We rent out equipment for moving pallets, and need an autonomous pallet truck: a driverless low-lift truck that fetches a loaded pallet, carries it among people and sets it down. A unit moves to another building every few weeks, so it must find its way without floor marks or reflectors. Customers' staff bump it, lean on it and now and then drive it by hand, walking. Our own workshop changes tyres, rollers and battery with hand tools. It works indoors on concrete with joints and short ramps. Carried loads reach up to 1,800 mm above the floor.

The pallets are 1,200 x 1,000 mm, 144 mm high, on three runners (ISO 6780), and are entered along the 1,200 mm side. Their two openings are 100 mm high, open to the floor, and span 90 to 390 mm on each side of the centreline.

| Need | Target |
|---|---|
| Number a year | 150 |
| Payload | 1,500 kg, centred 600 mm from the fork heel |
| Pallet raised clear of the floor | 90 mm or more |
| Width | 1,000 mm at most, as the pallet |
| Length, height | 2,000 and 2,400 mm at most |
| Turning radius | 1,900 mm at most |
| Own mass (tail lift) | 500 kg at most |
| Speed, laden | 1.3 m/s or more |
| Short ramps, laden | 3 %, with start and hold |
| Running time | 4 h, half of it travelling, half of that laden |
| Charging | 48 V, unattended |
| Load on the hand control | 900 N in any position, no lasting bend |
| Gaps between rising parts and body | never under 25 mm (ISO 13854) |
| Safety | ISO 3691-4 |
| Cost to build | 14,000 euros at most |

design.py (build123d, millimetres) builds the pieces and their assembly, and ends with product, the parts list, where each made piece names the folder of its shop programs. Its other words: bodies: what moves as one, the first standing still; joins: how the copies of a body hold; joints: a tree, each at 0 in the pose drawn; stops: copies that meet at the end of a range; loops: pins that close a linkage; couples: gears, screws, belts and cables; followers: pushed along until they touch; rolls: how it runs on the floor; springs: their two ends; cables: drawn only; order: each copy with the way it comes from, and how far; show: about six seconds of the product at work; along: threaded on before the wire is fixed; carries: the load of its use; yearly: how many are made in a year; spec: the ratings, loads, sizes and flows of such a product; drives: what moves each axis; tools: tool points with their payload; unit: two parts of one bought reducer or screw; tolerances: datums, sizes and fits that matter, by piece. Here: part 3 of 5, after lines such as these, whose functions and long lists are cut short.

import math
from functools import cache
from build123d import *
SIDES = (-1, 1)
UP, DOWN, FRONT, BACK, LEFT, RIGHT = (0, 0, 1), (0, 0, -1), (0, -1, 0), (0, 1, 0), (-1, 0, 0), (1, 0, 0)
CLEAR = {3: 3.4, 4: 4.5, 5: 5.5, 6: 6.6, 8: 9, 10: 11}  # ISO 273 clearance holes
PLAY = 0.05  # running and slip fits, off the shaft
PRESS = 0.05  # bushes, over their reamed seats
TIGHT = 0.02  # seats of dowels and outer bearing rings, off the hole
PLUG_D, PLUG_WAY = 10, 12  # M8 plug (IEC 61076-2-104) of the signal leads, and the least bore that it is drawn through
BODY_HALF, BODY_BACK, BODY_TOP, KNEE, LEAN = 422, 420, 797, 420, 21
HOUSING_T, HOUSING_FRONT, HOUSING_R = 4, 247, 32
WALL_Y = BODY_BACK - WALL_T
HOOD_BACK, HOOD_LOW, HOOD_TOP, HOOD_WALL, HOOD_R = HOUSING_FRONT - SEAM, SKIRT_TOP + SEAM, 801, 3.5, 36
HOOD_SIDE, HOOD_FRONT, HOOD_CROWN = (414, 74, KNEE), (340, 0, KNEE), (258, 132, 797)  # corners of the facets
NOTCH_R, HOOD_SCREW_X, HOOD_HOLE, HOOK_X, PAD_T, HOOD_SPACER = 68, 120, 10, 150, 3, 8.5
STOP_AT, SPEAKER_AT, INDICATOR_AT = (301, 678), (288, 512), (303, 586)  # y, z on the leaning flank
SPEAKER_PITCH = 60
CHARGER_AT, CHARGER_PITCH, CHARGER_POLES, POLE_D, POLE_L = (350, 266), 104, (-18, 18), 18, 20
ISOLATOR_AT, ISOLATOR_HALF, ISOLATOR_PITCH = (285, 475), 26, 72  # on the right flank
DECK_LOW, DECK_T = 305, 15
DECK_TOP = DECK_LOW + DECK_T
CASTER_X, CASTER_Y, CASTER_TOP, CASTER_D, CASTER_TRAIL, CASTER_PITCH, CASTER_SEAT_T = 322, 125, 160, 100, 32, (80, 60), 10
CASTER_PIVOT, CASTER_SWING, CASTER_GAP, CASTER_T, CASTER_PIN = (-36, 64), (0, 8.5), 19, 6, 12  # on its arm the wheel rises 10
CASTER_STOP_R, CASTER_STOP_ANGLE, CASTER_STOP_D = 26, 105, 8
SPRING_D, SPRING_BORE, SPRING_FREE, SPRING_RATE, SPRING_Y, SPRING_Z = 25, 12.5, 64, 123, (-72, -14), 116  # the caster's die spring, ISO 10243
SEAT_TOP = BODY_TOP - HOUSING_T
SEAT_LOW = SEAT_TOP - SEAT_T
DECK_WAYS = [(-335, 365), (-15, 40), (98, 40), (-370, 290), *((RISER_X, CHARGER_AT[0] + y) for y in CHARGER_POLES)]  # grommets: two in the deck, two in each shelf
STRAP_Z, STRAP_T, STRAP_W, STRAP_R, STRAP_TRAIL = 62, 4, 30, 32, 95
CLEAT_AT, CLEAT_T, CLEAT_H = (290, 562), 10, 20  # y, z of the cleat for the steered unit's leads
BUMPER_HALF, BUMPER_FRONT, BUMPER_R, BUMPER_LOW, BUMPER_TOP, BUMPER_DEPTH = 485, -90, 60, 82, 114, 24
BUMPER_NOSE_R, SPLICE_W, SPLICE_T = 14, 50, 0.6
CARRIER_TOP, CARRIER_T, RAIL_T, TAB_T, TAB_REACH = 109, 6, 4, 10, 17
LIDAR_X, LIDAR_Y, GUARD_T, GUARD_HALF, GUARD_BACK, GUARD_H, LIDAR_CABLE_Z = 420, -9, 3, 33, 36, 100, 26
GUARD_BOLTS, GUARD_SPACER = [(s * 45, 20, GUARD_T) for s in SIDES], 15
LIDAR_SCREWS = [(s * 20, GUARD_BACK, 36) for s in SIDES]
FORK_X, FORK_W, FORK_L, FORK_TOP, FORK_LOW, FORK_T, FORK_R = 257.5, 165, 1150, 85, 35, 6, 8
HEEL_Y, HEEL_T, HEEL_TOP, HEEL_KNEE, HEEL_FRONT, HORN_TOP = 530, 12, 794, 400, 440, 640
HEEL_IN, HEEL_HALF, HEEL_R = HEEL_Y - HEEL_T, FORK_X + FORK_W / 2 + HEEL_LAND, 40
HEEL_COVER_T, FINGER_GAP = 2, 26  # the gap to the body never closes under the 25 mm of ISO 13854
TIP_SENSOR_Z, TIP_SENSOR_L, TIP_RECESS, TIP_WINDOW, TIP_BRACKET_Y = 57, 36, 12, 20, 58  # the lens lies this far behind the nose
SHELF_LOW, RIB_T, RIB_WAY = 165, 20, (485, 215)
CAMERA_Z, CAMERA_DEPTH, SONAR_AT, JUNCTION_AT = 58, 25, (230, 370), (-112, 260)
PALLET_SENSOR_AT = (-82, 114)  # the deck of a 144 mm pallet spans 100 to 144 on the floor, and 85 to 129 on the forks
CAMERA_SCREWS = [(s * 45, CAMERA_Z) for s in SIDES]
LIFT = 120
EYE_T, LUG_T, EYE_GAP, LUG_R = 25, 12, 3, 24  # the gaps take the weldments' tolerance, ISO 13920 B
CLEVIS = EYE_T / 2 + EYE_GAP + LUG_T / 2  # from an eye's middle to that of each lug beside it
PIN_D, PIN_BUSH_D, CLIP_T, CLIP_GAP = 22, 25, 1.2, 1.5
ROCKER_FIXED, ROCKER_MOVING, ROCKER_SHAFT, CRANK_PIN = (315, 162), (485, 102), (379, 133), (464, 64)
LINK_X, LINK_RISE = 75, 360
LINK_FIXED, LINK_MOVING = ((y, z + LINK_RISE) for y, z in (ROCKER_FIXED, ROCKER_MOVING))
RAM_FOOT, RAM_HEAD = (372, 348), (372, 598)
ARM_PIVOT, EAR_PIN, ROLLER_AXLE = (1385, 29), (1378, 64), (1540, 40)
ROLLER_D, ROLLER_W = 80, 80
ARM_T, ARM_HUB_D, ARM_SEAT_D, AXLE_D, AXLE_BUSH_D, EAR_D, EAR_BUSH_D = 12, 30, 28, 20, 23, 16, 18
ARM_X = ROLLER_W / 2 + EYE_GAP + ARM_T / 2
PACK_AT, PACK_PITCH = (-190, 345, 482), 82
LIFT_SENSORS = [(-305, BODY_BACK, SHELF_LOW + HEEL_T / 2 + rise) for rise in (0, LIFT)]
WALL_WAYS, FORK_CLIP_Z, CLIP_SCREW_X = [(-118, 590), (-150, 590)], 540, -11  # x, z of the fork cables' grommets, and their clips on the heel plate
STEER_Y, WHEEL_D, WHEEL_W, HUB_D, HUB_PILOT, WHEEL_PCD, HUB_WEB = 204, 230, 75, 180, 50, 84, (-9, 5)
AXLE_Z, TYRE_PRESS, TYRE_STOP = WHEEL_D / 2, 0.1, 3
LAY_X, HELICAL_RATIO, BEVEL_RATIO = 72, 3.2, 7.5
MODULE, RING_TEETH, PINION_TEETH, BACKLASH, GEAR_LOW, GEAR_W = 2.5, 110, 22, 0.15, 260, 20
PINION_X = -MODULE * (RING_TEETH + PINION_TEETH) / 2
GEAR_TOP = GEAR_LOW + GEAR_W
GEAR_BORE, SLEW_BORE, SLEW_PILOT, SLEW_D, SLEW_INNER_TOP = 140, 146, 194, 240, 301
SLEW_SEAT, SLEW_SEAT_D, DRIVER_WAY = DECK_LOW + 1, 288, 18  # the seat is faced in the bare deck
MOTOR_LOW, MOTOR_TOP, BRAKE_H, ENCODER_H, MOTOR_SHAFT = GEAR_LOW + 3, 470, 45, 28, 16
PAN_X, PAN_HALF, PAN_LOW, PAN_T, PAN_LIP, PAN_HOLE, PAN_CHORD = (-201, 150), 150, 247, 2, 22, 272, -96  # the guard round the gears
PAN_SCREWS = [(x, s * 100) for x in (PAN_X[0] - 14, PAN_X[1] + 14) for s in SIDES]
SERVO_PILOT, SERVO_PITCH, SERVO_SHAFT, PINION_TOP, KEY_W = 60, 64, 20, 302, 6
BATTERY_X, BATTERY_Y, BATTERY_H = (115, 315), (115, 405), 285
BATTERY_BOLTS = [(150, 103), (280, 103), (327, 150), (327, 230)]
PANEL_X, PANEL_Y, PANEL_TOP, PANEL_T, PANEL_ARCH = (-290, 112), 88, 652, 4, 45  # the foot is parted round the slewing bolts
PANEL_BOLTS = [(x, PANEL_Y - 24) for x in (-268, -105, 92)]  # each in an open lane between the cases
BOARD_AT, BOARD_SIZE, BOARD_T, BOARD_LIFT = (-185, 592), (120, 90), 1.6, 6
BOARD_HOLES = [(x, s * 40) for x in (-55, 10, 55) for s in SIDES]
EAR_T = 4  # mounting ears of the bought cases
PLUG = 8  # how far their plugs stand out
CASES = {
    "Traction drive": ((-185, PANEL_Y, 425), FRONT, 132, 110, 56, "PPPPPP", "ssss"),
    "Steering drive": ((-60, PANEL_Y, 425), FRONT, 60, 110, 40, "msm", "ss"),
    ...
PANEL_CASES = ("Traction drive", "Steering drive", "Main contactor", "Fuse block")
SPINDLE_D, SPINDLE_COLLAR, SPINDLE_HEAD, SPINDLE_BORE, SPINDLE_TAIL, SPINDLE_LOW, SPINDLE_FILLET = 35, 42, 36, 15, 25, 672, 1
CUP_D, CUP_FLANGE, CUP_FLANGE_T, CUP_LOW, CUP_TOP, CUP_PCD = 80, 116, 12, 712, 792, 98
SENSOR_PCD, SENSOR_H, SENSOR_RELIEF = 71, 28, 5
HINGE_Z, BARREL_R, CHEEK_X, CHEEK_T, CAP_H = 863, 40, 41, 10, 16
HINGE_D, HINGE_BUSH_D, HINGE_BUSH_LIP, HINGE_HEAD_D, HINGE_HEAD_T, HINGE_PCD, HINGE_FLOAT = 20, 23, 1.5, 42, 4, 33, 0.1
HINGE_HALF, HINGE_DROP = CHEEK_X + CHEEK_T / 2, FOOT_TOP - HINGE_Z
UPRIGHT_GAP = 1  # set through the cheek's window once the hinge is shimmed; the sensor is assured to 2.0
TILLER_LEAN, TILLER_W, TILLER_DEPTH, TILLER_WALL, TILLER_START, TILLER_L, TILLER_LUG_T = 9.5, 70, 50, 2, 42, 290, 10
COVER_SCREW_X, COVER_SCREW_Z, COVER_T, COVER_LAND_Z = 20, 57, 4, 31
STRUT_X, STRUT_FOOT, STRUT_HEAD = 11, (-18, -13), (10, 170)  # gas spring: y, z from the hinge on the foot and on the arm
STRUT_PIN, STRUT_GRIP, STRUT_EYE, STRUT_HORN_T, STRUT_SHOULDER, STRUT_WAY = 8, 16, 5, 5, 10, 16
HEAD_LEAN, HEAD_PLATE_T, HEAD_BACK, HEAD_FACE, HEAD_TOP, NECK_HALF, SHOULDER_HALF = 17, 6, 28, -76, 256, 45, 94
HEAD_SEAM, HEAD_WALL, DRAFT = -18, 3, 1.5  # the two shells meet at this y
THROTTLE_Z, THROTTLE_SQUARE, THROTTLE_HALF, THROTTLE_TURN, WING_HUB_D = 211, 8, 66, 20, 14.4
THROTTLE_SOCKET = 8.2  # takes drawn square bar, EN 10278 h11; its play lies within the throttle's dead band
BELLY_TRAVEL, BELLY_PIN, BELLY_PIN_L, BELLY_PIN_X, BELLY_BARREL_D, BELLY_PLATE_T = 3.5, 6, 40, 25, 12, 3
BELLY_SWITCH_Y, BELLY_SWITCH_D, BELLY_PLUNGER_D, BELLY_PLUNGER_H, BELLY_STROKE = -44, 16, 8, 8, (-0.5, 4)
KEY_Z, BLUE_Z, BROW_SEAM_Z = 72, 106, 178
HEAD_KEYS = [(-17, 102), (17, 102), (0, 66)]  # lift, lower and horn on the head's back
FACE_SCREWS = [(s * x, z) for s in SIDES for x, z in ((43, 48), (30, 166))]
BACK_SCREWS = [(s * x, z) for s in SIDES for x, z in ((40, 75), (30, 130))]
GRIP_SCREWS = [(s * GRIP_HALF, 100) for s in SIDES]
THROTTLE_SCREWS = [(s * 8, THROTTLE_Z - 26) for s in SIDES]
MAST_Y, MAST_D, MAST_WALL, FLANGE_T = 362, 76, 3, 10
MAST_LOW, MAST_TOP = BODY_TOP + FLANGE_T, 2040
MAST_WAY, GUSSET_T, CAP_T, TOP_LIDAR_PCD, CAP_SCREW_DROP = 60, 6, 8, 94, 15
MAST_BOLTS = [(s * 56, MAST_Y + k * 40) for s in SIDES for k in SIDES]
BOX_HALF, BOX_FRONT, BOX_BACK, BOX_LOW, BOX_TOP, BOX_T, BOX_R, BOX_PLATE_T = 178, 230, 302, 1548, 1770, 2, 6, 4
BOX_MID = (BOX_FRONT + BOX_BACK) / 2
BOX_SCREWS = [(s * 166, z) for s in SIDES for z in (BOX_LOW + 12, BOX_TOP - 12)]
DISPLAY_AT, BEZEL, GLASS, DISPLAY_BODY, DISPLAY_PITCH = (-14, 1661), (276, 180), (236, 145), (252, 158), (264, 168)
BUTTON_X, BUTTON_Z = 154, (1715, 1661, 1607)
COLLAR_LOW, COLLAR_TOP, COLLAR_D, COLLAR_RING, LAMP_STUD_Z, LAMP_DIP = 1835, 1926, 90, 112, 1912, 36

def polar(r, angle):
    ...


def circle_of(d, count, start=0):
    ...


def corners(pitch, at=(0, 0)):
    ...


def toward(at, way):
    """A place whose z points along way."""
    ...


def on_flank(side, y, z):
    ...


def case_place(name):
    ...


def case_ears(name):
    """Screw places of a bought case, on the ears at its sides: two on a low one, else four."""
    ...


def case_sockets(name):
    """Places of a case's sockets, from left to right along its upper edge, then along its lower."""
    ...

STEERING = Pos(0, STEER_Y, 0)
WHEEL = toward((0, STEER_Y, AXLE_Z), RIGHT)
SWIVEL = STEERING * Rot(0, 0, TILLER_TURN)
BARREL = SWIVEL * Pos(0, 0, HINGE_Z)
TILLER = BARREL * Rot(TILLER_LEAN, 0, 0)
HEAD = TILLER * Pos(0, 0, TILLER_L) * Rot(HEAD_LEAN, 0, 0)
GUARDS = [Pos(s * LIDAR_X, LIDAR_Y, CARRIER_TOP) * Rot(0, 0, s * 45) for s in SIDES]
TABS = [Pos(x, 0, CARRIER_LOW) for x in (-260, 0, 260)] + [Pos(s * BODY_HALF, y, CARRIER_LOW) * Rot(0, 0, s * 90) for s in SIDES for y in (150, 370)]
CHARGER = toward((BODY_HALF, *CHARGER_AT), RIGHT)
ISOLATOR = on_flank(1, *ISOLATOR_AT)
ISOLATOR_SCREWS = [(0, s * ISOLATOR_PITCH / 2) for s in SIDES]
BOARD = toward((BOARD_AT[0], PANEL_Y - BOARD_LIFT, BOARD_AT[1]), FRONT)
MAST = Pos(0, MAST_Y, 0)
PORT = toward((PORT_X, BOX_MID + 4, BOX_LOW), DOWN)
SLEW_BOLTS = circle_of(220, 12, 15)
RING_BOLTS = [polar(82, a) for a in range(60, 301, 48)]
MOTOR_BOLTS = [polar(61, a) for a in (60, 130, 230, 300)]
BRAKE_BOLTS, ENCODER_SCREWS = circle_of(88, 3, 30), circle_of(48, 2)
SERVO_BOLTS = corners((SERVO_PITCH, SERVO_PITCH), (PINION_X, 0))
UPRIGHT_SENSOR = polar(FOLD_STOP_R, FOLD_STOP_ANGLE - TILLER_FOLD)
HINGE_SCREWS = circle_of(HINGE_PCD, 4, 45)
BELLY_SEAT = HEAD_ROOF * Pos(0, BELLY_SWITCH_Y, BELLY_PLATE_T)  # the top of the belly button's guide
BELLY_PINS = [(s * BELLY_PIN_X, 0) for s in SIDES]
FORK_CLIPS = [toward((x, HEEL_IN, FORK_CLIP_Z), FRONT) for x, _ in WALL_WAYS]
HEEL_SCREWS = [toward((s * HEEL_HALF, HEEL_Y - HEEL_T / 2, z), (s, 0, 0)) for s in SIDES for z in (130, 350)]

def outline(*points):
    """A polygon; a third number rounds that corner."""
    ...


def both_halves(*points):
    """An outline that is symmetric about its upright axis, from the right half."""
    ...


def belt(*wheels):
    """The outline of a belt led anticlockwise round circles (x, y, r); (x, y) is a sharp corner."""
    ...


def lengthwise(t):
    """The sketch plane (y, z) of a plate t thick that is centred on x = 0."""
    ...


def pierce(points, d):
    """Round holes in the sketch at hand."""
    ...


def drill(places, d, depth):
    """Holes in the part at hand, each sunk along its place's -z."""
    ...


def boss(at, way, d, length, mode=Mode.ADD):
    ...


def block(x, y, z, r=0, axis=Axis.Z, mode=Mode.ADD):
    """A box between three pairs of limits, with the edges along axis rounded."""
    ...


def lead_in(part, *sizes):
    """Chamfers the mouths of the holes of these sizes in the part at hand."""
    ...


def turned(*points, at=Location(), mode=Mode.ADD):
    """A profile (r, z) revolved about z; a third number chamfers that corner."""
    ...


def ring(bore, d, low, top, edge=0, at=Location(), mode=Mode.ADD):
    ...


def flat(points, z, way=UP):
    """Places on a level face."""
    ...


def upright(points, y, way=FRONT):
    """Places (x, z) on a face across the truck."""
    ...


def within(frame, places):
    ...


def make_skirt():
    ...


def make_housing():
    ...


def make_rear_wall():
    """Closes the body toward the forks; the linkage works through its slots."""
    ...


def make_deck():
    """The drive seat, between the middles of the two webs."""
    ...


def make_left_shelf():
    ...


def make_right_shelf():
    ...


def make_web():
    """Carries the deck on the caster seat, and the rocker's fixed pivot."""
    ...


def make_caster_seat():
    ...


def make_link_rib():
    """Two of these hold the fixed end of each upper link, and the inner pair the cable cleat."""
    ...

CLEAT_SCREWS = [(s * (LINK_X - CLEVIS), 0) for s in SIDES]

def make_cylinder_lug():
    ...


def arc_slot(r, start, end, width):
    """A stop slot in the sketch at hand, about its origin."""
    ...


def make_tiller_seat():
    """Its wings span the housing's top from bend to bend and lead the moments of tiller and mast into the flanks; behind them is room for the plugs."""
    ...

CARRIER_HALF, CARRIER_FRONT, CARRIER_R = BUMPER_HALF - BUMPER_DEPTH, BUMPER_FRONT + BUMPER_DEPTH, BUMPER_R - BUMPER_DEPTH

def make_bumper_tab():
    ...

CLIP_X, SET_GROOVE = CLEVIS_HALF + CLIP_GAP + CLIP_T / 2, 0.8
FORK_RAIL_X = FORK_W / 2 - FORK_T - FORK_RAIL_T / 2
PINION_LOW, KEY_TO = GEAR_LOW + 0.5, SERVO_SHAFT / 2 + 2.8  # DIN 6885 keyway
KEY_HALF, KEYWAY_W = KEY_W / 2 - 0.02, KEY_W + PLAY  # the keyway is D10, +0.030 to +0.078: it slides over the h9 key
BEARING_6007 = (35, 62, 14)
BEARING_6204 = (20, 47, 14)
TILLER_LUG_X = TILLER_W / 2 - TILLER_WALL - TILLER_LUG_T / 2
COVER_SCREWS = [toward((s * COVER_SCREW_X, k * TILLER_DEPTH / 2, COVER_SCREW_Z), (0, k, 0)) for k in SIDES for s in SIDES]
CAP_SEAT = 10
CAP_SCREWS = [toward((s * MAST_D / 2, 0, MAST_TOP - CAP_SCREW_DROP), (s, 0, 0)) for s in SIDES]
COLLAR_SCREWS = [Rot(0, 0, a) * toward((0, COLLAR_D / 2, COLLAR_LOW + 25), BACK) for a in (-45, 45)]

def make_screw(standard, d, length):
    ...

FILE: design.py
@cache
def make_edge_trim():
    """Grips the panel's upper edge."""
    span = PANEL_X[0] + 2 * PANEL_T, PANEL_X[1] - 2 * PANEL_T
    with BuildPart() as trim:
        block(span, (PANEL_Y - 2, PANEL_Y + PANEL_T + 2), (PANEL_TOP - 9, PANEL_TOP + 3), 1.5, Axis.X)
        block(span, (PANEL_Y + 0.2, PANEL_Y + PANEL_T - 0.2), (PANEL_TOP - 9, PANEL_TOP), mode=Mode.SUBTRACT)
    return trim.part


@cache
def make_plug(hole, wall):
    r = hole / 2
    with BuildPart() as plug:
        turned((0, 0), (r - 1.5, 0), (r - 1.5, -wall - 3), (r - 0.5, -wall - 3), (r + 0.8, -wall), (r, -wall), (r, 0), (r + 2, 0), (r + 2, 1.5, 1), (0, 1.5))
    return plug.part


@cache
def make_flanged_bush():
    """The flange lies on z = 0."""
    r, seat = HINGE_D / 2, (HINGE_BUSH_D + PRESS) / 2
    with BuildPart() as bush:
        turned((r, -TILLER_LUG_T), (seat, -TILLER_LUG_T, 0.3), (seat, 0), (15, 0), (15, HINGE_BUSH_LIP), (r, HINGE_BUSH_LIP))
    return bush.part


STRUT_GROOVE, STRUT_CLIP_T = STRUT_GRIP / 2 + 0.7, 0.7  # DIN 6799, size 6


@cache
def make_strut_pin():
    r, head = (STRUT_PIN - PLAY) / 2, -STRUT_GRIP / 2
    with BuildPart() as pin:
        turned((0, head - 1.5), (6, head - 1.5, 0.5), (6, head), (r, head), (r, 3 - head, 0.5), (0, 3 - head))
        ring(6, 9, STRUT_GROOVE, STRUT_GROOVE + STRUT_CLIP_T + 0.05, mode=Mode.SUBTRACT)
    return pin.part


@cache
def make_strut_clip():
    with BuildPart() as clip:
        with BuildSketch():
            Circle(6)
            pierce([(0, 0)], 6)
            Rectangle(6, 5.2, align=(Align.MIN, Align.CENTER), mode=Mode.SUBTRACT)
        extrude(amount=STRUT_CLIP_T)
    return clip.part


CLIP_RISE = 4.5


@cache
def make_cable_clip():
    with BuildPart() as clip:
        block((CLIP_SCREW_X - 6, 0), (-6, 6), (0, 2))
        boss((0, -6, CLIP_RISE), BACK, 2 * CLIP_RISE, 12)
        boss((0, -6, CLIP_RISE), BACK, 6, 12, Mode.SUBTRACT)
        drill(flat([(CLIP_SCREW_X, 0)], 2), CLEAR[4], 2)
    return clip.part


# ---------------------------------------------------------------- bought units: drive and steering

def motor_shaft(low, top, play=0.0, mode=Mode.ADD):
    """The traction motor's shaft, with the flat that drives pinion, brake and encoder."""
    r = MOTOR_SHAFT / 2 + play
    shaft = Solid.make_cylinder(r, top - low, Plane.XY.offset(low)) - Solid.make_box(10, 20, top - low, Plane((r - 1.5, -10, low)))
    add(shaft, mode=mode)


AXLE = toward((0, 0, AXLE_Z), RIGHT)
STAGE = (239, 254)  # the helical stage lies between these heights


@cache
def make_reducer_housing():
    with BuildPart() as housing:
        ring(0, 184, WHEEL_D + 3, GEAR_LOW)
        ring(0, 122, WHEEL_D + 3, GEAR_LOW, at=Pos(LAY_X, 0))
        ring(0, GEAR_BORE - PLAY, GEAR_LOW, MOTOR_LOW)
        block((42, 102), (-48, 48), (AXLE_Z, WHEEL_D + 3), 12)
        turned((0, 22), (45, 22, 2), (45, 42), (78, 42, 3), (78, 98, 3), (40, 98), (40, 106, 3), (0, 106), at=AXLE)
        for x, y in circle_of(132, 8, 22.5):
            ring(0, 13, 98, 104, at=AXLE * Pos(x, y))
        ring(0, 113, STAGE[0] - 0.2, STAGE[1] + 0.2, at=Pos(LAY_X, 0), mode=Mode.SUBTRACT)
        ring(0, 38, STAGE[0] - 0.2, STAGE[1] + 0.2, mode=Mode.SUBTRACT)
        ring(0, 30, STAGE[1], MOTOR_LOW, mode=Mode.SUBTRACT)
        ring(0, 24, AXLE_Z + 45, STAGE[0], at=Pos(LAY_X, 0), mode=Mode.SUBTRACT)
        ring(0, 142, 51.8, 90, at=AXLE, mode=Mode.SUBTRACT)
        ring(0, 45, 22, 101, at=AXLE, mode=Mode.SUBTRACT)
        drill(flat(RING_BOLTS, GEAR_LOW), 8, 20)
        drill(flat(MOTOR_BOLTS, MOTOR_LOW), 6, 18)
    return housing.part


@cache
def make_reducer_input():
    with BuildPart() as pinion:
        ring(0, 2 * LAY_X / (1 + HELICAL_RATIO) - 0.5, *STAGE)
        ring(0, 30 - PLAY, STAGE[1], MOTOR_LOW - 1)
        motor_shaft(STAGE[0], MOTOR_LOW, PLAY / 2, Mode.SUBTRACT)
    return pinion.part


@cache
def make_reducer_layshaft():
    gear, r = LAY_X * HELICAL_RATIO / (1 + HELICAL_RATIO) - 0.25, 12 - PLAY / 2
    with BuildPart() as shaft:
        turned((0, AXLE_Z + 50), (7, AXLE_Z + 50), (9, AXLE_Z + 68), (9, AXLE_Z + 74), (r, AXLE_Z + 74), (r, STAGE[0]), (gear, STAGE[0]), (gear, STAGE[1]), (0, STAGE[1]))
    return shaft.part


@cache
def make_reducer_output():
    r, face = 22.5 - PLAY / 2, HUB_WEB[1]
    with BuildPart() as shaft:
        turned((0, -6), ((HUB_PILOT - PLAY) / 2, -6, 1), ((HUB_PILOT - PLAY) / 2, face), (55, face, 1), (55, 21.5, 1), (r, 21.5), (r, 52), (68, 52), (68, 62.3), (50, 64.3), (50, 60), (r, 60), (r, 100), (0, 100))
        drill(flat(circle_of(WHEEL_PCD, 5, 18), face, DOWN), 10, 16.5)
    return shaft.part


@cache
def make_drive_tyre():
    with BuildPart() as tyre:
        half = WHEEL_W / 2
        with BuildSketch(Plane.XZ):
            add(outline((HUB_D / 2, -half), (HUB_D / 2 + 5, -half), (WHEEL_D / 2, 3 - half, 6), (WHEEL_D / 2, half - 3, 6), (HUB_D / 2 + 5, half), (HUB_D / 2, half)))
        revolve(axis=Axis.Z)
    return tyre.part


MOTOR_FLANGE = MOTOR_LOW + 12
BRAKE_TOP = MOTOR_TOP + BRAKE_H

@cache
def make_motor_stator():
    with BuildPart() as stator:
        turned((8.05, MOTOR_LOW), (68, MOTOR_LOW), (68, MOTOR_FLANGE, 1), (52, MOTOR_FLANGE), (52, 300), (54, 302), (54, 440), (52, 442), (52, MOTOR_TOP, 2), (8.05, MOTOR_TOP),
               (8.05, 440), (31, 440), (31, 300), (8.05, 300))
        block((-22, 22), (-72, -50), (425, MOTOR_TOP - 5), 4, Axis.Y)  # terminal box
        drill(flat(MOTOR_BOLTS, MOTOR_FLANGE), CLEAR[6], 12)
        drill(flat(BRAKE_BOLTS, MOTOR_TOP), 5, 14)
    return stator.part


@cache
def make_motor_rotor():
    with BuildPart() as rotor:
        motor_shaft(STAGE[0] + 1, BRAKE_TOP + ENCODER_H - 4)
        ring(0, MOTOR_SHAFT, MOTOR_LOW, MOTOR_TOP)
        ring(0, 60, 300.2, 439.8)
    return rotor.part


@cache
def make_brake_magnet():
    with BuildPart() as brake:
        turned((38, MOTOR_TOP), (51, MOTOR_TOP), (51, BRAKE_TOP, 2), (12, BRAKE_TOP), (12, MOTOR_TOP + 10), (38, MOTOR_TOP + 10))
        drill(flat(BRAKE_BOLTS, BRAKE_TOP), CLEAR[5], BRAKE_H)
        drill(flat(ENCODER_SCREWS, BRAKE_TOP), 3, 10)
    return brake.part


@cache
def make_brake_disc():
    with BuildPart() as disc:
        ring(0, 74, MOTOR_TOP + 0.2, MOTOR_TOP + 9.8)
        motor_shaft(MOTOR_TOP, BRAKE_TOP, PLAY / 2, Mode.SUBTRACT)
    return disc.part


@cache
def make_encoder_case():
    with BuildPart() as case:
        turned((15, BRAKE_TOP), (29, BRAKE_TOP), (29, BRAKE_TOP + ENCODER_H, 1), (0, BRAKE_TOP + ENCODER_H), (0, BRAKE_TOP + ENCODER_H - 3), (15, BRAKE_TOP + ENCODER_H - 3))
        drill(flat(ENCODER_SCREWS, BRAKE_TOP + ENCODER_H), CLEAR[3], ENCODER_H)
    return case.part


@cache
def make_encoder_hub():
    with BuildPart() as hub:
        ring(0, 29.8, BRAKE_TOP + 0.2, BRAKE_TOP + ENCODER_H - 3.2)
        motor_shaft(BRAKE_TOP, BRAKE_TOP + ENCODER_H, PLAY / 2, Mode.SUBTRACT)
    return hub.part


@cache
def make_slewing_inner():
    with BuildPart() as inner:
        turned((SLEW_BORE / 2, GEAR_TOP, 0.5), (93, GEAR_TOP), (93, 288), (97, 292), (93, 296), (93, SLEW_INNER_TOP), (SLEW_BORE / 2, SLEW_INNER_TOP))
        drill(flat(RING_BOLTS, SLEW_INNER_TOP), CLEAR[8], SLEW_INNER_TOP - GEAR_TOP)
    return inner.part


@cache
def make_slewing_outer():
    low, pilot = GEAR_TOP + 3, (SLEW_PILOT - PLAY) / 2
    with BuildPart() as outer:
        turned((93.06, low), (SLEW_D / 2, low, 1), (SLEW_D / 2, SLEW_SEAT, 1), (pilot, SLEW_SEAT), (pilot, SLEW_SEAT + 4, 1), (93.06, SLEW_SEAT + 4), (93.06, 296), (97.06, 292), (93.06, 288))
        drill(flat(SLEW_BOLTS, SLEW_SEAT), 10, SLEW_SEAT - low)
    return outer.part


SERVO_FLANGE = DECK_TOP + 12


@cache
def make_servo_case():
    with BuildPart() as case:
        block((-40, 40), (-40, 40), (DECK_TOP, SERVO_FLANGE), 6)
        ring(0, SERVO_PILOT - PLAY, DECK_TOP - 5, DECK_TOP, 0.5)
        ring(0, 70, SERVO_FLANGE, 410)
        block((-30, 30), (-30, 30), (410, 540), 12)
        block((-14, 14), (-44, -30), (450, 490), 3, Axis.Y)  # plugs
        ring(0, 26, DECK_TOP - 5, 350, mode=Mode.SUBTRACT)
        ring(0, 40, 335, 350, mode=Mode.SUBTRACT)
        drill(flat(corners((SERVO_PITCH, SERVO_PITCH)), SERVO_FLANGE), CLEAR[6], 12)
    return case.part


@cache
def make_servo_shaft():
    r, low = (SERVO_SHAFT - 0.02) / 2, PINION_LOW + 0.5
    with BuildPart() as shaft:
        turned((3, low), (r, low, 0.5), (r, PINION_TOP), (12.95, PINION_TOP), (12.95, 335.1), (19.9, 335.1), (19.9, 349.9), (0, 349.9), (0, low + 18), (3, low + 18))
        block((6, KEY_TO - 0.3), (-KEY_HALF, KEY_HALF), (low + 3, PINION_TOP - 5))  # DIN 6885 key
    return shaft.part


CASTER_PLATE = CASTER_TOP - 6


@cache
def make_caster_mount():
    with BuildPart() as mount:
        block((-52, 52), (-42, 42), (CASTER_PLATE, CASTER_TOP), 10)
        turned((0, 133), (14, 133), (14, 137.9), (8, 137.9), (8, 146.05), (36, 146.05), (36, CASTER_PLATE), (0, CASTER_PLATE))
        drill(flat(corners(CASTER_PITCH), CASTER_TOP), CLEAR[8], 6)
    return mount.part


@cache
def make_caster_fork():
    """Swivels under the mount. Its cheeks carry the arm's pivot and the slots that stop the arm; its front wall seats the spring."""
    half, seat, back = CASTER_GAP - 0.5, SPRING_Y[0], CASTER_PIVOT[0] + 9
    with BuildPart() as fork:
        with BuildSketch(lengthwise(2 * half)):
            add(belt((seat - CASTER_T, 142), (seat - CASTER_T, SPRING_Z - 16), (*CASTER_PIVOT, 12), (back, 142)))
            with Locations(CASTER_PIVOT):
                pierce([(0, 0)], CASTER_PIN + 0.1)
                arc_slot(CASTER_STOP_R, *(CASTER_STOP_ANGLE + a for a in CASTER_SWING), CASTER_STOP_D + 0.2)
        extrude(amount=2 * half)
        block((5 - half, half - 5), (seat, 0), (0, 136), mode=Mode.SUBTRACT)
        ring(16.1, 72, 138, 146)
        boss((0, seat, SPRING_Z), BACK, SPRING_BORE - 1, CASTER_T)
    return fork.part


@cache
def make_caster_arm():
    """A bell crank: as the wheel rises, its bridge squeezes the spring."""
    axle, half, seat, reach = (CASTER_TRAIL, CASTER_D / 2), CASTER_GAP + CASTER_T, SPRING_Y[1], SPRING_D / 2 + 0.5
    stop = tuple(a + b for a, b in zip(CASTER_PIVOT, polar(CASTER_STOP_R, CASTER_STOP_ANGLE)))
    with BuildPart() as arm:
        with BuildSketch(lengthwise(2 * half)):
            add(belt((*CASTER_PIVOT, 13), (*axle, 14), (seat + CASTER_T, SPRING_Z + reach), (seat, SPRING_Z + reach), (*stop, 9)))
        extrude(amount=2 * half)
        block((-CASTER_GAP, CASTER_GAP), (-60, 60), (0, CASTER_TOP), mode=Mode.SUBTRACT)
        block((-half, half), (seat, seat + CASTER_T), (SPRING_Z - reach, SPRING_Z + reach))
        boss((0, seat, SPRING_Z), FRONT, SPRING_BORE - 1, CASTER_T)
        for at, d in ((axle, CASTER_PIN), (CASTER_PIVOT, CASTER_PIN), (stop, CASTER_STOP_D)):
            boss((-half - 2, *at), RIGHT, d, 2 * half + 4)
    return arm.part


@cache
def make_caster_wheel():
    with BuildPart() as wheel:
        turned((6.05, -18.5), (16, -18.5), (20, -12), (36, -12), (38, -18), (CASTER_D / 2, -18, 3), (CASTER_D / 2, 18, 3), (38, 18), (36, 12), (20, 12), (16, 18.5), (6.05, 18.5))
    return wheel.part


@cache
def make_load_roller():
    half, seat, wide = ROLLER_W / 2, (BEARING_6204[1] - TIGHT) / 2, BEARING_6204[2]
    with BuildPart() as roller:
        turned((seat, -half, 0.5), (ROLLER_D / 2, -half, 3), (ROLLER_D / 2, half, 3), (seat, half, 0.5), (seat, half - wide), (21, half - wide), (21, wide - half), (seat, wide - half))
    return roller.part


# ---------------------------------------------------------------- bought units: hydraulics

RAM_L, PISTON = RAM_HEAD[1] - RAM_FOOT[1], (36, 58)


@cache
def make_cylinder_barrel():
    with BuildPart() as barrel:
        with BuildSketch(lengthwise(EYE_T)):
            add(belt((0, 0, 20), (18, 28), (-18, 28)))
            pierce([(0, 0)], PIN_D)
        extrude(amount=EYE_T)
        turned((0, 27), (25, 27, 2), (25, 190), (27, 190), (27, 212, 2), (14.05, 212), (14.05, PISTON[1] + LIFT), (20, PISTON[1] + LIFT), (20, PISTON[0]), (0, PISTON[0]))
        boss((0, -22, 44), FRONT, 20, 12)  # G1/4 port
    return barrel.part


@cache
def make_cylinder_rod():
    with BuildPart() as rod:
        turned((0, PISTON[0]), (19.95, PISTON[0]), (19.95, PISTON[1]), (14, PISTON[1]), (14, RAM_L - 27), (0, RAM_L - 27))
        with BuildSketch(lengthwise(EYE_T)):
            add(belt((0, RAM_L, 20), (-12, RAM_L - 28), (12, RAM_L - 28)))
            pierce([(0, RAM_L)], PIN_D)
        extrude(amount=EYE_T)
    return rod.part


PACK_PORT = (306, 470)
PACK_BOLTS = [(PACK_AT[0] + s * PACK_PITCH / 2, PACK_AT[2]) for s in SIDES]


@cache
def make_power_pack():
    x, y, z = PACK_AT
    with BuildPart() as pack:
        block((x - 55, x + 55), (y - 55, WALL_Y), (z - 27, z + 27), 4)  # manifold
        ring(0, 108, DECK_TOP + 8, z - 27, 8, at=Pos(x, y))  # tank
        ring(0, 94, z + 27, z + 190, 5, at=Pos(x, y))  # motor
        boss((x - 55, y - 20, z), LEFT, 36, 55)  # lowering valve
        boss((x - 110, y - 20, z), LEFT, 20, 14)  # its knob lets the forks down without power
        boss((x - 55, y + 28, z), LEFT, 22, 30)  # relief valve
        boss((x - 45, y - 45, z - 50), (-1, -1, 1), 24, 26)  # filler
        boss((x - 36, y - 36, z - 59), (-1, -1, 1), 16, 18)
        block((x - 25, x + 25), (y - 82, y - 44), (z + 90, z + 160), 5, Axis.Y)  # pump contactor
        boss((x + 55, *PACK_PORT), RIGHT, 18, 10)  # G1/4 port
        drill(upright(PACK_BOLTS, WALL_Y, BACK), 10, 18)
    return pack.part


# ---------------------------------------------------------------- bought units: electrics

BATTERY_TOP = DECK_TOP + BATTERY_H
BATTERY_POSTS = {name: (x, y, BATTERY_TOP + 12) for name, (x, y) in {
    "plus": (245, ISOLATOR_AT[0] + ISOLATOR_HALF / 2), "minus": (140, 150), "charge plus": (245, DECK_WAYS[4][1]), "charge minus": (270, DECK_WAYS[5][1]), "CAN": (180, 150)}.items()}
FUSED_POSTS = [Pos(*BATTERY_POSTS[name]) for name in ("plus", "charge plus")]
FUSE_STRAP, FUSE_OUT = 3, (52, 0, 4)


@cache
def make_battery():
    (left, right), (front, back) = BATTERY_X, BATTERY_Y
    with BuildPart() as battery:
        block(BATTERY_X, BATTERY_Y, (DECK_TOP, BATTERY_TOP), 8)
        block((left + 15, right - 15), (front - 24, front + 10), (DECK_TOP, DECK_TOP + 3), 5)
        block((right - 10, right + 24), (front + 15, front + 135), (DECK_TOP, DECK_TOP + 3), 5)
        for x, y, z in BATTERY_POSTS.values():
            boss((x, y, z), DOWN, 24, z - BATTERY_TOP)
        block((left + 50, right - 50), (235, 247), (BATTERY_TOP, BATTERY_TOP + 22), 5, Axis.Y)  # handle
        block((left + 62, right - 62), (235, 247), (BATTERY_TOP, BATTERY_TOP + 14), mode=Mode.SUBTRACT)
        drill(flat(BATTERY_BOLTS, DECK_TOP + 3), CLEAR[8], 3)
        drill(FUSED_POSTS, 8, 16)
    return battery.part


@cache
def make_fuse_holder():
    """Bolts straight onto a battery post, so that no lead is unfused."""
    with BuildPart() as holder:
        block((-12, 30), (-12, 12), (0, FUSE_STRAP), 6)
        block((14, FUSE_OUT[0]), (-13, 13), (-12, 15), 3)
        drill(flat([(0, 0)], FUSE_STRAP), CLEAR[8], FUSE_STRAP)
    return holder.part


@cache
def make_isolator():
    half = ISOLATOR_HALF
    with BuildPart() as isolator:
        block((-half, half), (-half, half), (-44, 0), 4)
        block((-32, 32), (-44, 44), (0, 5), 8)
        ring(0, 50, 5, 15, 2)
        block((-6, 6), (-25, 25), (15, 34), 5)
        drill(flat(ISOLATOR_SCREWS, 5), CLEAR[4], 5)
    return isolator.part


@cache
def make_case(name):
    """A cased unit on two mounting ears, with its keyed plugs; drives, converter and computer have fins."""
    w, h, depth = CASES[name][2:5]
    with BuildPart() as case:
        block((-w / 2 - 14, w / 2 + 14), (-h / 2, h / 2), (0, EAR_T), 3)
        block((-w / 2, w / 2), (-h / 2, h / 2), (0, depth), 3)
        if name.endswith(("drive", "Converter", "Navigation controller")):
            with GridLocations(12, 0, int(w / 12) - 1, 1):
                block((-3, 3), (8 - h / 2, h / 2 - 8), (depth - 8, depth), mode=Mode.SUBTRACT)
        for place, kind in zip(case_sockets(name), "".join(CASES[name][5:])):
            with BuildSketch(place):
                if kind == "m":
                    add(outline((-7, -7), (7, -7), (7, 4), (4, 7), (-7, 7)))
                else:
                    r = 8 if kind == "P" else PLUG_D / 2
                    Circle(r)
                    pierce([(0, r)], 2)
            extrude(amount=PLUG)
        drill(within(Location(), case_ears(name)), CLEAR[4], EAR_T)
    return case.part


@cache
def make_safety_edge():
    with BuildPart() as edge:
        with BuildSketch(Plane.XY.offset(BUMPER_LOW)):
            add(both_halves((BUMPER_HALF, BUMPER_FRONT, BUMPER_R), (BUMPER_HALF, BODY_BACK + 12, 22)))
        extrude(amount=BUMPER_TOP - BUMPER_LOW)
        fillet(edge.edges().group_by(Axis.Z)[0] + edge.edges().group_by(Axis.Z)[-1], BUMPER_NOSE_R)
        with BuildSketch():
            add(both_halves((CARRIER_HALF, CARRIER_FRONT, CARRIER_R), (CARRIER_HALF, BODY_BACK + 20)))
        extrude(amount=BUMPER_TOP, mode=Mode.SUBTRACT)
        front, low, top, r = BUMPER_FRONT - SPLICE_T, BUMPER_LOW - SPLICE_T, BUMPER_TOP + SPLICE_T, BUMPER_NOSE_R + SPLICE_T
        with BuildSketch(lengthwise(SPLICE_W)):  # the splice of its two halves
            add(outline((CARRIER_FRONT, low), (CARRIER_FRONT, top), (front, top, r), (front, low, r)))
        extrude(amount=SPLICE_W)
    return edge.part


@cache
def make_corner_lidar():
    back = GUARD_BACK - GUARD_T
    with BuildPart() as lidar:
        block((-32, 32), (back - 60, back), (GUARD_T + 3, 46), 4)
        chamfer(lidar.edges().group_by(Axis.Z)[-1], 3)
        block((-10, 10), (back - 60, back - 59), (16, 25), 2, Axis.Y, Mode.SUBTRACT)  # status window
        turned((0, 46), (26, 46), (24, 88, 2), (0, 88), at=Pos(0, back - 30))
        drill([toward((x, back, z), BACK) for x, _, z in LIDAR_SCREWS], 4, 9)
    return lidar.part


@cache
def make_top_lidar():
    with BuildPart() as lidar:
        turned((0, 0), (54, 0, 1), (54, 55, 4), (44, 55), (41, 100), (47, 100), (47, 110, 3), (0, 110))
        drill(flat(circle_of(TOP_LIDAR_PCD, 4, 45), 0, DOWN), 5, 12)
    return lidar.part


@cache
def make_camera():
    with BuildPart() as camera:
        block((-55, 55), (HEEL_IN - CAMERA_DEPTH, HEEL_IN), (CAMERA_Z - 13, CAMERA_Z + 13), 8, Axis.Y)
        for x in (-24, 0, 24):
            boss((x, HEEL_IN, CAMERA_Z), BACK, 12, 3)
        drill(upright(CAMERA_SCREWS, HEEL_IN, BACK), CLEAR[4], CAMERA_DEPTH)
    return camera.part


@cache
def make_barrel_sensor(d, length):
    with BuildPart() as sensor:
        turned((0, -length), (0.38 * d, -length), (0.38 * d, 6 - length), (d / 2, 6 - length), (d / 2, 0, 0.5), (0, 0))
    return sensor.part


@cache
def make_speaker():
    with BuildPart() as speaker:
        block((-42, 42), (-42, 42), (0, 20), 4)
        with GridLocations(0, 8.5, 1, 8):
            block((-27, 27), (-1.8, 1.8), (16, 20), 1.5, mode=Mode.SUBTRACT)
        drill(flat([(s * SPEAKER_PITCH / 2, 0) for s in SIDES], 0, DOWN), 4, 11)
    return speaker.part


@cache
def make_charging_block():
    with BuildPart() as contacts:
        block((-60, 60), (-28, 28), (0, 6), 5)
        block((-44, 44), (-28, 28), (0, 16), 3)
        for s in SIDES:
            block((-40, 40), (s * 6, s * 24), (16, 19), 2)
        for x in CHARGER_POLES:  # an insulating bush takes each pole through the housing
            boss((x, 0, 0), DOWN, POLE_D, POLE_L)
        drill(flat([(s * CHARGER_PITCH / 2, 0) for s in SIDES], 6), CLEAR[4], 6)
    return contacts.part


def panel_barrel(length=34):
    """The M22 barrel of a panel device, below z = 0."""
    ring(0, 22, -length, 0)


@cache
def make_stop_button():
    with BuildPart() as button:
        panel_barrel()
        with BuildSketch(Plane.XZ):
            add(outline((0, 0), (15, 0), (15, 10, 1), (10, 10), (10, 18), (20, 19, 1), (20, 30, 5), (0, 33)))
        revolve(axis=Axis.Z)
    return button.part


@cache
def make_push_button():
    with BuildPart() as button:
        panel_barrel(26)
        turned((0, 0), (15, 0), (15, 8, 1.5), (12, 8), (12, 10, 1), (0, 10))
    return button.part


@cache
def make_mode_button():
    """A shield-shaped key."""
    with BuildPart() as button:
        panel_barrel(26)
        with BuildSketch():
            add(both_halves((12, -14, 7), (22, 14, 7)))
        extrude(amount=6)
        fillet(button.faces().sort_by(Axis.Z)[-1].edges(), 2)
    return button.part


@cache
def make_selector():
    with BuildPart() as selector:
        panel_barrel()
        ring(0, 30, 0, 9, 1)
        with Locations(Rot(0, 0, 45)):
            block((-13, 13), (-3.5, 3.5), (9, 22), 3)
    return selector.part


@cache
def make_key_switch():
    with BuildPart() as switch:
        panel_barrel()
        turned((0, 0), (15, 0), (13, 14, 1), (0, 14))
    return switch.part


@cache
def make_key():
    """With its spare hanging from it."""
    with BuildPart() as key:
        block((-1, 1), (-4, 4), (14, 22))
        boss((-1, 0, 30), RIGHT, 22, 2)
        with BuildSketch(Plane((0, 0, 36), x_dir=RIGHT, z_dir=(0, math.sin(math.radians(26)), math.cos(math.radians(26))))):
            Rectangle(3, 14, align=(Align.CENTER, Align.MAX))
            with Locations((0, -18)):
                RectangleRounded(22, 22, 8)
            add(both_halves((1, -56), (4, -51), (4, -24)))
        extrude(amount=2)
    return key.part


@cache
def make_service_socket():
    with BuildPart() as socket:
        panel_barrel(24)
        turned((0, 0), (15, 0), (15, 2.5, 1), (0, 2.5))
        block((-6.5, 6.5), (-3, 3), (-8, 2.5), mode=Mode.SUBTRACT)
    return socket.part


@cache
def make_display():
    with BuildPart() as display:
        block(*((-v / 2, v / 2) for v in BEZEL), (0, 6), 8)
        block(*((-v / 2, v / 2) for v in DISPLAY_BODY), (-32, 0), 4)
        block(*((-v / 2 - 1.2, v / 2 + 1.2) for v in GLASS), (4, 6), mode=Mode.SUBTRACT)
        drill(flat(corners(DISPLAY_PITCH), 0, DOWN), 3, 5)
    return display.part


@cache
def make_display_glass():
    with BuildPart() as glass:
        block(*((-v / 2, v / 2) for v in GLASS), (4, 6))
    return glass.part


STACK_BASE, STACK_TIER, STACK_STUD = 58, 27, 20


@cache
def make_stack_base():
    with BuildPart() as base:
        panel_barrel(STACK_STUD)
        turned((0, 0), (33, 0), (33, 24, 3), (27, 24), (27, 36), (25.5, 37), (25.5, 39), (27, 40), (27, 46), (25.5, 47), (25.5, 49), (27, 50), (27, STACK_BASE), (0, STACK_BASE))
    return base.part


@cache
def make_stack_lens():
    with BuildPart() as lens:
        ring(0, 55, 0, STACK_TIER, 1)
    return lens.part


@cache
def make_antenna():
    with BuildPart() as antenna:
        turned((0, -9), (3, -9), (3, 0), (6, 0), (6, 14), (5, 16), (5, 28), (8.5, 32), (8, 80), (4.5, 208, 2), (0, 208))
    return antenna.part


LAMP_PIVOT, LAMP_STUD, LAMP_STUD_END = (-110, 21), 22, 15 - COLLAR_RING / 2
LAMP_BODY = Pos(0, *LAMP_PIVOT) * Rot(90 + LAMP_DIP, 0, 0)


@cache
def make_line_lamp():
    seat = LAMP_STUD_END - LAMP_STUD
    with BuildPart() as lamp:
        boss((0, seat, 0), BACK, 12, LAMP_STUD)
        block((-44, 44), (seat - 3, seat), (-13, 13))
        for s in SIDES:
            with BuildSketch(Plane.YZ.offset(s * 42.5 - 1.5)):
                add(belt((seat, -13), (seat, 13), (*LAMP_PIVOT, 12)))
            extrude(amount=3)
        boss((-48, *LAMP_PIVOT), RIGHT, 13, 96)
        turned((0, -24), (40, -24, 9), (40, 24, 3), (0, 24), at=LAMP_BODY)
    return lamp.part


@cache
def make_lamp_lens():
    with BuildPart() as lens:
        with BuildSketch(Plane.XZ):
            add(outline((0, 24), (27, 24), (27, 42, 16), (0, 42)))
        revolve(axis=Axis.Z)
    return lens.part


@cache
def make_strut_rod():
    """From the middle of its eye."""
    with BuildPart() as rod:
        with BuildSketch(lengthwise(STRUT_EYE)):
            add(belt((0, 0, 8), (4, 14), (4, 20), (-4, 20), (-4, 14)))
            pierce([(0, 0)], STRUT_PIN)
        extrude(amount=STRUT_EYE)
        turned((0, 20), (3.98, 20), (3.98, 78), (7.45, 78), (7.45, 84), (0, 84))
    return rod.part


@cache
def make_strut_tube():
    """From the middle of its eye."""
    wide = STRUT_SHOULDER - 0.4
    with BuildPart() as tube:
        with BuildSketch(lengthwise(wide)):
            add(belt((0, 0, 8), (-6, -32), (6, -32)))
            pierce([(0, 0)], STRUT_PIN)
        extrude(amount=wide)
        lead_in(tube, STRUT_PIN)
        turned((0, -32), (9, -32), (9, -120, 1.5), (4.03, -120), (4.03, -108), (7.5, -108), (7.5, -36), (0, -36))
    return tube.part


@cache
def make_angle_sensor():
    with BuildPart() as case:
        low = CUP_LOW - SENSOR_H
        turned((16, low), (CUP_D / 2, low, 1), (CUP_D / 2, CUP_LOW), (28, CUP_LOW), (28, CUP_LOW - SENSOR_RELIEF), (16, CUP_LOW - SENSOR_RELIEF), (16, low + 20), (20, low + 20), (20, low + 6), (16, low + 6))
        drill(flat(circle_of(SENSOR_PCD, 2, 90), low, DOWN), CLEAR[4], SENSOR_H)
    return case.part


HUB_SCREW_Z = CUP_LOW - SENSOR_H - 5.5


@cache
def make_angle_sensor_hub():
    with BuildPart() as hub:
        low = CUP_LOW - SENSOR_H
        ring(SPINDLE_TAIL, 31.8, low - 1, CUP_LOW - SENSOR_RELIEF)
        ring(SPINDLE_TAIL, 39.8, low + 6.1, low + 19.9)
        ring(SPINDLE_TAIL, 37, low - 10, low - 1)
        boss((0, 0, HUB_SCREW_Z), FRONT, 4, 20, Mode.SUBTRACT)
    return hub.part


@cache
def make_throttle_sensor():
    y, z = HEAD_SEAM, THROTTLE_Z
    with BuildPart() as case:
        block((-16, 16), (y - 15, y + 15), (z - 15, z + 14), 3, Axis.X)
        block((-15, 15), (y - 3, y), (z - 32, z - 10))
        boss((-16, y, z), RIGHT, 16, 32, Mode.SUBTRACT)
        boss((-8, y, z), RIGHT, 22, 16, Mode.SUBTRACT)
        drill(upright(THROTTLE_SCREWS, y - 3), CLEAR[3], 3)
    return case.part


@cache
def make_throttle_rotor():
    side = THROTTLE_SOCKET / 2
    with BuildPart() as rotor:
        ring(0, 15.9, -16, 16)
        ring(0, 21.8, -7.9, 7.9)
        block((-side, side), (-side, side), (-16, 16), mode=Mode.SUBTRACT)
    return rotor.part


@cache
def make_belly_switch():
    r, guide, (out, home) = BELLY_SWITCH_D / 2, (BELLY_PLUNGER_D + 0.1) / 2, BELLY_STROKE
    with BuildPart() as switch:
        turned((0, -18), (r, -18, 1), (r, 0), (10, 0), (10, 2), (guide, 2), (guide, -6 - out), (6, -6 - out), (6, -11 - home), (0, -11 - home))
    return switch.part


@cache
def make_belly_plunger():
    r = BELLY_PLUNGER_D / 2
    with BuildPart() as plunger:
        turned((0, -11), (5.95, -11), (5.95, -6), (r, -6), (r, BELLY_PLUNGER_H, 2), (0, BELLY_PLUNGER_H))
    return plunger.part


# ---------------------------------------------------------------- where the copies stand

def on_axis(x, at, way=RIGHT):
    """A place on one of the linkage's transverse axes."""
    return toward((x, *at), way)


FORKS = [s * FORK_X for s in SIDES]
LINKS = [s * LINK_X for s in SIDES]
CASTERS = [Pos(s * CASTER_X, CASTER_Y, 0) for s in SIDES]
SERVO = Pos(PINION_X, STEER_Y, 0)
PINION = SERVO * Rot(0, 0, 180 / PINION_TEETH)
# Pins 1-2 rocker pivots, 3-4 cranks, 5-6 and 7-8 upper links, 9 and 10 cylinder
LINK_PINS = [on_axis(x, at) for xs, at in ((FORKS, ROCKER_FIXED), (FORKS, CRANK_PIN), (LINKS, LINK_FIXED), (LINKS, LINK_MOVING), ([0], RAM_FOOT), ([0], RAM_HEAD)) for x in xs]
SHIMMED = (1, 2, 5, 6)  # the pins at which rocker and links are located in the chassis
ROCKER_PINS = [on_axis(x, ROCKER_MOVING) for x in FORKS]
SHELF = Pos(0, 0, SHELF_LOW + HEEL_T / 2)
ROLLER_BEARINGS = [on_axis(x + s * (ROLLER_W / 2 - BEARING_6204[2]), ROLLER_AXLE, (s, 0, 0)) for x in FORKS for s in SIDES]
SPINDLE_BEARINGS = [STEERING * Pos(0, 0, z) for z in (CUP_LOW, CUP_TOP - BEARING_6007[2])]
DISPLAY = toward((DISPLAY_AT[0], BOX_FRONT, DISPLAY_AT[1]), FRONT)
STOP_BOX, SELECTOR, RESET = upright([(BUTTON_X, z) for z in BUTTON_Z], BOX_FRONT)
STACK = Pos(0, BOX_MID, BOX_TOP)
KEY, BLUE = within(HEAD, upright([(0, KEY_Z), (0, BLUE_Z)], HEAD_FACE))
STOP_FLANKS = [on_flank(s, *STOP_AT) for s in SIDES]
SPEAKER = on_flank(-1, *SPEAKER_AT)
THROTTLE = HEAD * Pos(0, HEAD_SEAM, THROTTLE_Z)
BELLY = HEAD * BELLY_SEAT
BELLY_GUIDES = within(BELLY, flat(BELLY_PINS, BELLY_TRAVEL, DOWN))
HINGE_PINS = [BARREL * toward((s * HINGE_HALF, 0, 0), (s, 0, 0)) for s in SIDES]
RAISE, LOWER, HORN = within(HEAD, upright(HEAD_KEYS, HEAD_BACK, BACK))
STRUT_PINS = [BARREL * on_axis(STRUT_X, STRUT_FOOT), TILLER * on_axis(STRUT_X, STRUT_HEAD)]
STRUT_ENDS = [Plane(p.position, x_dir=Plane(p).z_dir, z_dir=STRUT_PINS[1].position - STRUT_PINS[0].position).location for p in STRUT_PINS]
HOOD_SKIN = HOOD_TOP - (HOOD_TOP - HOOD_CROWN[2]) * (HOOD_BACK - STEER_Y) / (HOOD_BACK - HOOD_CROWN[1])  # at its screws
HOOD_SCREWS = [(s * HOOD_SCREW_X, STEER_Y) for s in SIDES]
TIPS = upright([(x, TIP_SENSOR_Z) for x in FORKS], HEEL_Y + FORK_L - TIP_RECESS, BACK)
*SONARS, PALLET_SENSOR = upright([(s * SONAR_AT[0], SONAR_AT[1]) for s in SIDES] + [PALLET_SENSOR_AT], HEEL_Y, BACK)


def behind(place, depth):
    """The far side of a panel, facing away from it."""
    return place * Pos(0, 0, -depth) * Rot(180, 0, 0)


def both_ends(place, half):
    """Two places on a pin's axis, facing away from its middle."""
    return [behind(place, half), place * Pos(0, 0, half)]


def ear_screws(*names):
    return [p for n in names for p in within(case_place(n), case_ears(n))]


RING_NUTS = [behind(p, t) for places, t in ((STOP_FLANKS, HOUSING_T), ([STOP_BOX, SELECTOR, RESET, STACK, PORT], BOX_T), ([KEY, BLUE, RAISE, LOWER, HORN], HEAD_WALL)) for p in places]
SENSOR_NUT = 24  # across flats
SENSOR_NUTS = [behind(p, FORK_W / 2 - TIP_RECESS - TIP_BRACKET_Y) for p in TIPS] + [behind(p, HEEL_T) for p in (*SONARS, PALLET_SENSOR)]
LUG_OUT = TILLER_LUG_X + TILLER_LUG_T / 2
CHEEK_IN = CHEEK_X - CHEEK_T / 2
HINGE_SHIM_T = CHEEK_IN - LUG_OUT - HINGE_BUSH_LIP - HINGE_FLOAT
HINGE_BUSHES = [TILLER * toward((s * LUG_OUT, 0, 0), (s, 0, 0)) for s in SIDES]
UPRIGHT_FACE = CHEEK_IN - UPRIGHT_GAP
UPRIGHT = TILLER * toward((-UPRIGHT_FACE, *UPRIGHT_SENSOR), LEFT)
CLEAT = toward((0, *CLEAT_AT), FRONT)
SWITCH_NUTS = [toward(p, BACK) for p in LIFT_SENSORS]

# Each screw: standard, diameter, length, and the places of its copies
SCREWS = {
    "Slewing bolt": ("ISO4762", 10, 30, within(STEERING, flat(SLEW_BOLTS, DECK_TOP))),
    "Ring bolt": ("ISO4762", 8, 55, within(STEERING, flat(RING_BOLTS, SLEW_INNER_TOP))),
    "Motor bolt": ("ISO4762", 6, 25, within(STEERING, flat(MOTOR_BOLTS, MOTOR_FLANGE))),
    "Brake bolt": ("ISO4762", 5, 55, within(STEERING, flat(BRAKE_BOLTS, BRAKE_TOP))),
    "Encoder screw": ("ISO4762", 3, 35, within(STEERING, flat(ENCODER_SCREWS, BRAKE_TOP + ENCODER_H))),
    "Wheel bolt": ("ISO4762", 10, 30, within(WHEEL, flat(circle_of(WHEEL_PCD, 5, 18), HUB_WEB[0], DOWN))),

    "Servo bolt": ("ISO4762", 6, 25, within(STEERING, flat(SERVO_BOLTS, SERVO_FLANGE))),
    "Pinion screw": ("ISO4762", 6, 16, within(SERVO, flat([(0, 0)], PINION_LOW - 2.5, DOWN))),
    "Gear guard screw": ("ISO4762", 5, 10, within(STEERING, flat(PAN_SCREWS, DECK_LOW - PAN_T, DOWN))),
    "Cleat screw": ("ISO4762", 5, 30, within(CLEAT, flat(CLEAT_SCREWS, CLEAT_T))),
    "Caster bolt": ("ISO4762", 8, 16, [p for c in CASTERS for p in within(c, flat(corners(CASTER_PITCH), CASTER_PLATE, DOWN))]),
    "Pack bolt": ("ISO4762", 10, 20, upright(PACK_BOLTS, BODY_BACK, BACK)),
    "Battery bolt": ("ISO4762", 8, 16, flat(BATTERY_BOLTS, DECK_TOP + 3)),
    "Terminal bolt": ("ISO4762", 8, 16, [post * Pos(0, 0, FUSE_STRAP) for post in FUSED_POSTS]),
    "Isolator screw": ("ISO4762", 4, 10, within(ISOLATOR, flat(ISOLATOR_SCREWS, 5))),
    "Panel bolt": ("ISO4762", 6, 12, flat(PANEL_BOLTS, DECK_TOP + PANEL_T)),
    "Case screw": ("ISO4762", 4, 8, ear_screws(*PANEL_CASES, "Navigation controller")),
    "Wall case screw": ("ISO4762", 4, 10, ear_screws("Safety controller", "Ethernet switch", "Converter")),
    "Hub screw": ("ISO4762", 4, 10, ear_screws("Sensor hub")),
    "Client screw": ("ISO4762", 4, 8, ear_screws("Wi-Fi client")),
    "Board screw": ("ISO4762", 3, 6, within(BOARD, flat(BOARD_HOLES, BOARD_T))),
    "Bumper screw": ("ISO4762", 6, 16, [t * toward((0, -TAB_REACH, -TAB_T), DOWN) for t in TABS]),
    "Guard bolt": ("ISO4762", 6, 25, [p * Pos(0, 0, GUARD_SPACER) for g in GUARDS for p in within(g, GUARD_BOLTS)]),
    "Lidar screw": ("ISO7380", 4, 10, [g * toward(p, BACK) for g in GUARDS for p in LIDAR_SCREWS]),
    "Speaker screw": ("ISO4762", 4, 12, [behind(SPEAKER * Pos(s * SPEAKER_PITCH / 2, 0), HOUSING_T) for s in SIDES]),
    "Charger screw": ("ISO4762", 4, 10, within(CHARGER, [(s * CHARGER_PITCH / 2, 0, 6) for s in SIDES])),
    "Strap screw": ("ISO7380", 6, 10, upright([(0, STRAP_Z)], BODY_BACK + STRAP_T, BACK)),
    "Hood screw": ("ISO7380", 6, 16, flat(HOOD_SCREWS, SEAT_TOP + HOOD_SPACER)),
    "Heel cover screw": ("ISO7380", 5, 10, [p * Pos(0, 0, HEEL_COVER_T) for p in HEEL_SCREWS]),
    "Clip screw": ("ISO7380", 4, 8, [clip * Pos(CLIP_SCREW_X, 0, 2) for clip in FORK_CLIPS]),
    "Camera screw": ("ISO4762", 4, 35, upright(CAMERA_SCREWS, HEEL_IN - CAMERA_DEPTH)),
    "Arm set screw": ("ISO4026", 6, 8, [toward((x + s * FORK_RAIL_X, ARM_PIVOT[0], ARM_PIVOT[1] - AXLE_D / 2 + SET_GROOVE - 8), DOWN) for x in FORKS for s in SIDES]),
    "Axle set screw": ("ISO4026", 6, 10, [toward((x + s * ARM_X, ROLLER_AXLE[0] + AXLE_D / 2 - SET_GROOVE + 10, ROLLER_AXLE[1]), BACK) for x in FORKS for s in SIDES]),
    "Cup screw": ("ISO4762", 8, 25, within(STEERING, flat(circle_of(CUP_PCD, 4, 45), SEAT_LOW - CUP_FLANGE_T, DOWN))),
    "Sensor screw": ("ISO4762", 4, 35, within(STEERING, flat(circle_of(SENSOR_PCD, 2, 90), CUP_LOW - SENSOR_H, DOWN))),
    "Hub set screw": ("ISO4026", 4, 6, [SWIVEL * toward((0, -SPINDLE_TAIL / 2 - 6, HUB_SCREW_Z), FRONT)]),
    "Cap screw": ("ISO7380", 4, 16, [TILLER * toward((s * (HINGE_HALF + CAP_SEAT + 1), 0, 0), (s, 0, 0)) for s in SIDES]),
    "Cover screw": ("TAPPING", 4.2, 9.5, [TILLER * p * Pos(0, 0, COVER_T) for p in COVER_SCREWS]),
    "Face screw": ("ISO7380", 4, 8, within(HEAD, upright(FACE_SCREWS, HEAD_SEAM - HEAD_WALL))),
    "Back screw": ("ISO7380", 4, 8, within(HEAD, upright(BACK_SCREWS, HEAD_SEAM + HEAD_PLATE_T + HEAD_WALL, BACK))),
    "Grip screw": ("TAPPING", 4.2, 13, within(HEAD, upright(GRIP_SCREWS, HEAD_SEAM + HEAD_WALL, BACK))),
    "Throttle screw": ("ISO4762", 3, 8, within(HEAD, upright(THROTTLE_SCREWS, HEAD_SEAM - 3))),
    "Wing screw": ("ISO4762", 4, 10, [THROTTLE * toward((s * (THROTTLE_HALF + 3), 0, 0), (s, 0, 0)) for s in SIDES]),
    "Hinge screw": ("ISO4762", 4, 12, [p for at in HINGE_PINS for p in within(at, flat(HINGE_SCREWS, HINGE_HEAD_T))]),
    "Mast bolt": ("ISO4762", 8, 25, flat(MAST_BOLTS, MAST_LOW)),
    "Box screw": ("ISO7380", 4, 8, upright(BOX_SCREWS, BOX_BACK + BOX_PLATE_T, BACK)),
    "Display screw": ("ISO4762", 3, 6, upright(corners(DISPLAY_PITCH, DISPLAY_AT), BOX_FRONT + BOX_T, BACK)),
    "Collar set screw": ("ISO4026", 5, 6, [MAST * p * Pos(0, 0, MAST_D / 2 + 6 - COLLAR_D / 2) for p in COLLAR_SCREWS]),
    "Mast cap screw": ("ISO7380", 6, 12, within(MAST, CAP_SCREWS)),
    "Top lidar screw": ("ISO4762", 5, 16, within(MAST, flat(circle_of(TOP_LIDAR_PCD, 4, 45), MAST_TOP, DOWN))),
}


def screws(name):
    *size, places = SCREWS[name]
    return [place * make_screw(*size) for place in places]


if __name__ == "__main__":
    assembly = Compound(children=[
        Location() * make_deck(),  # Deck-1
        Location() * make_left_shelf(),  # Left shelf-1
        Location() * make_right_shelf(),  # Right shelf-1
        Location() * make_skirt(),  # Skirt-1
        Location() * make_housing(),  # Housing-1
        Location() * make_rear_wall(),  # Rear wall-1
        Location() * make_tiller_seat(),  # Tiller seat-1
        *[Pos(x, 0, 0) * make_web() for x in FORKS],  # Web
        *[Pos(0, 0, CASTER_TOP + CASTER_SEAT_T / 2) * Rot(0, a, 0) * make_caster_seat() for a in (180, 0)],  # Caster seat
        *[Pos(x + s * CLEVIS, 0, 0) * make_link_rib() for x in LINKS for s in SIDES],  # Link rib
        *[Pos(s * CLEVIS, 0, 0) * make_cylinder_lug() for s in SIDES],  # Cylinder lug
        *[at * make_bumper_tab() for at in TABS],  # Bumper tab
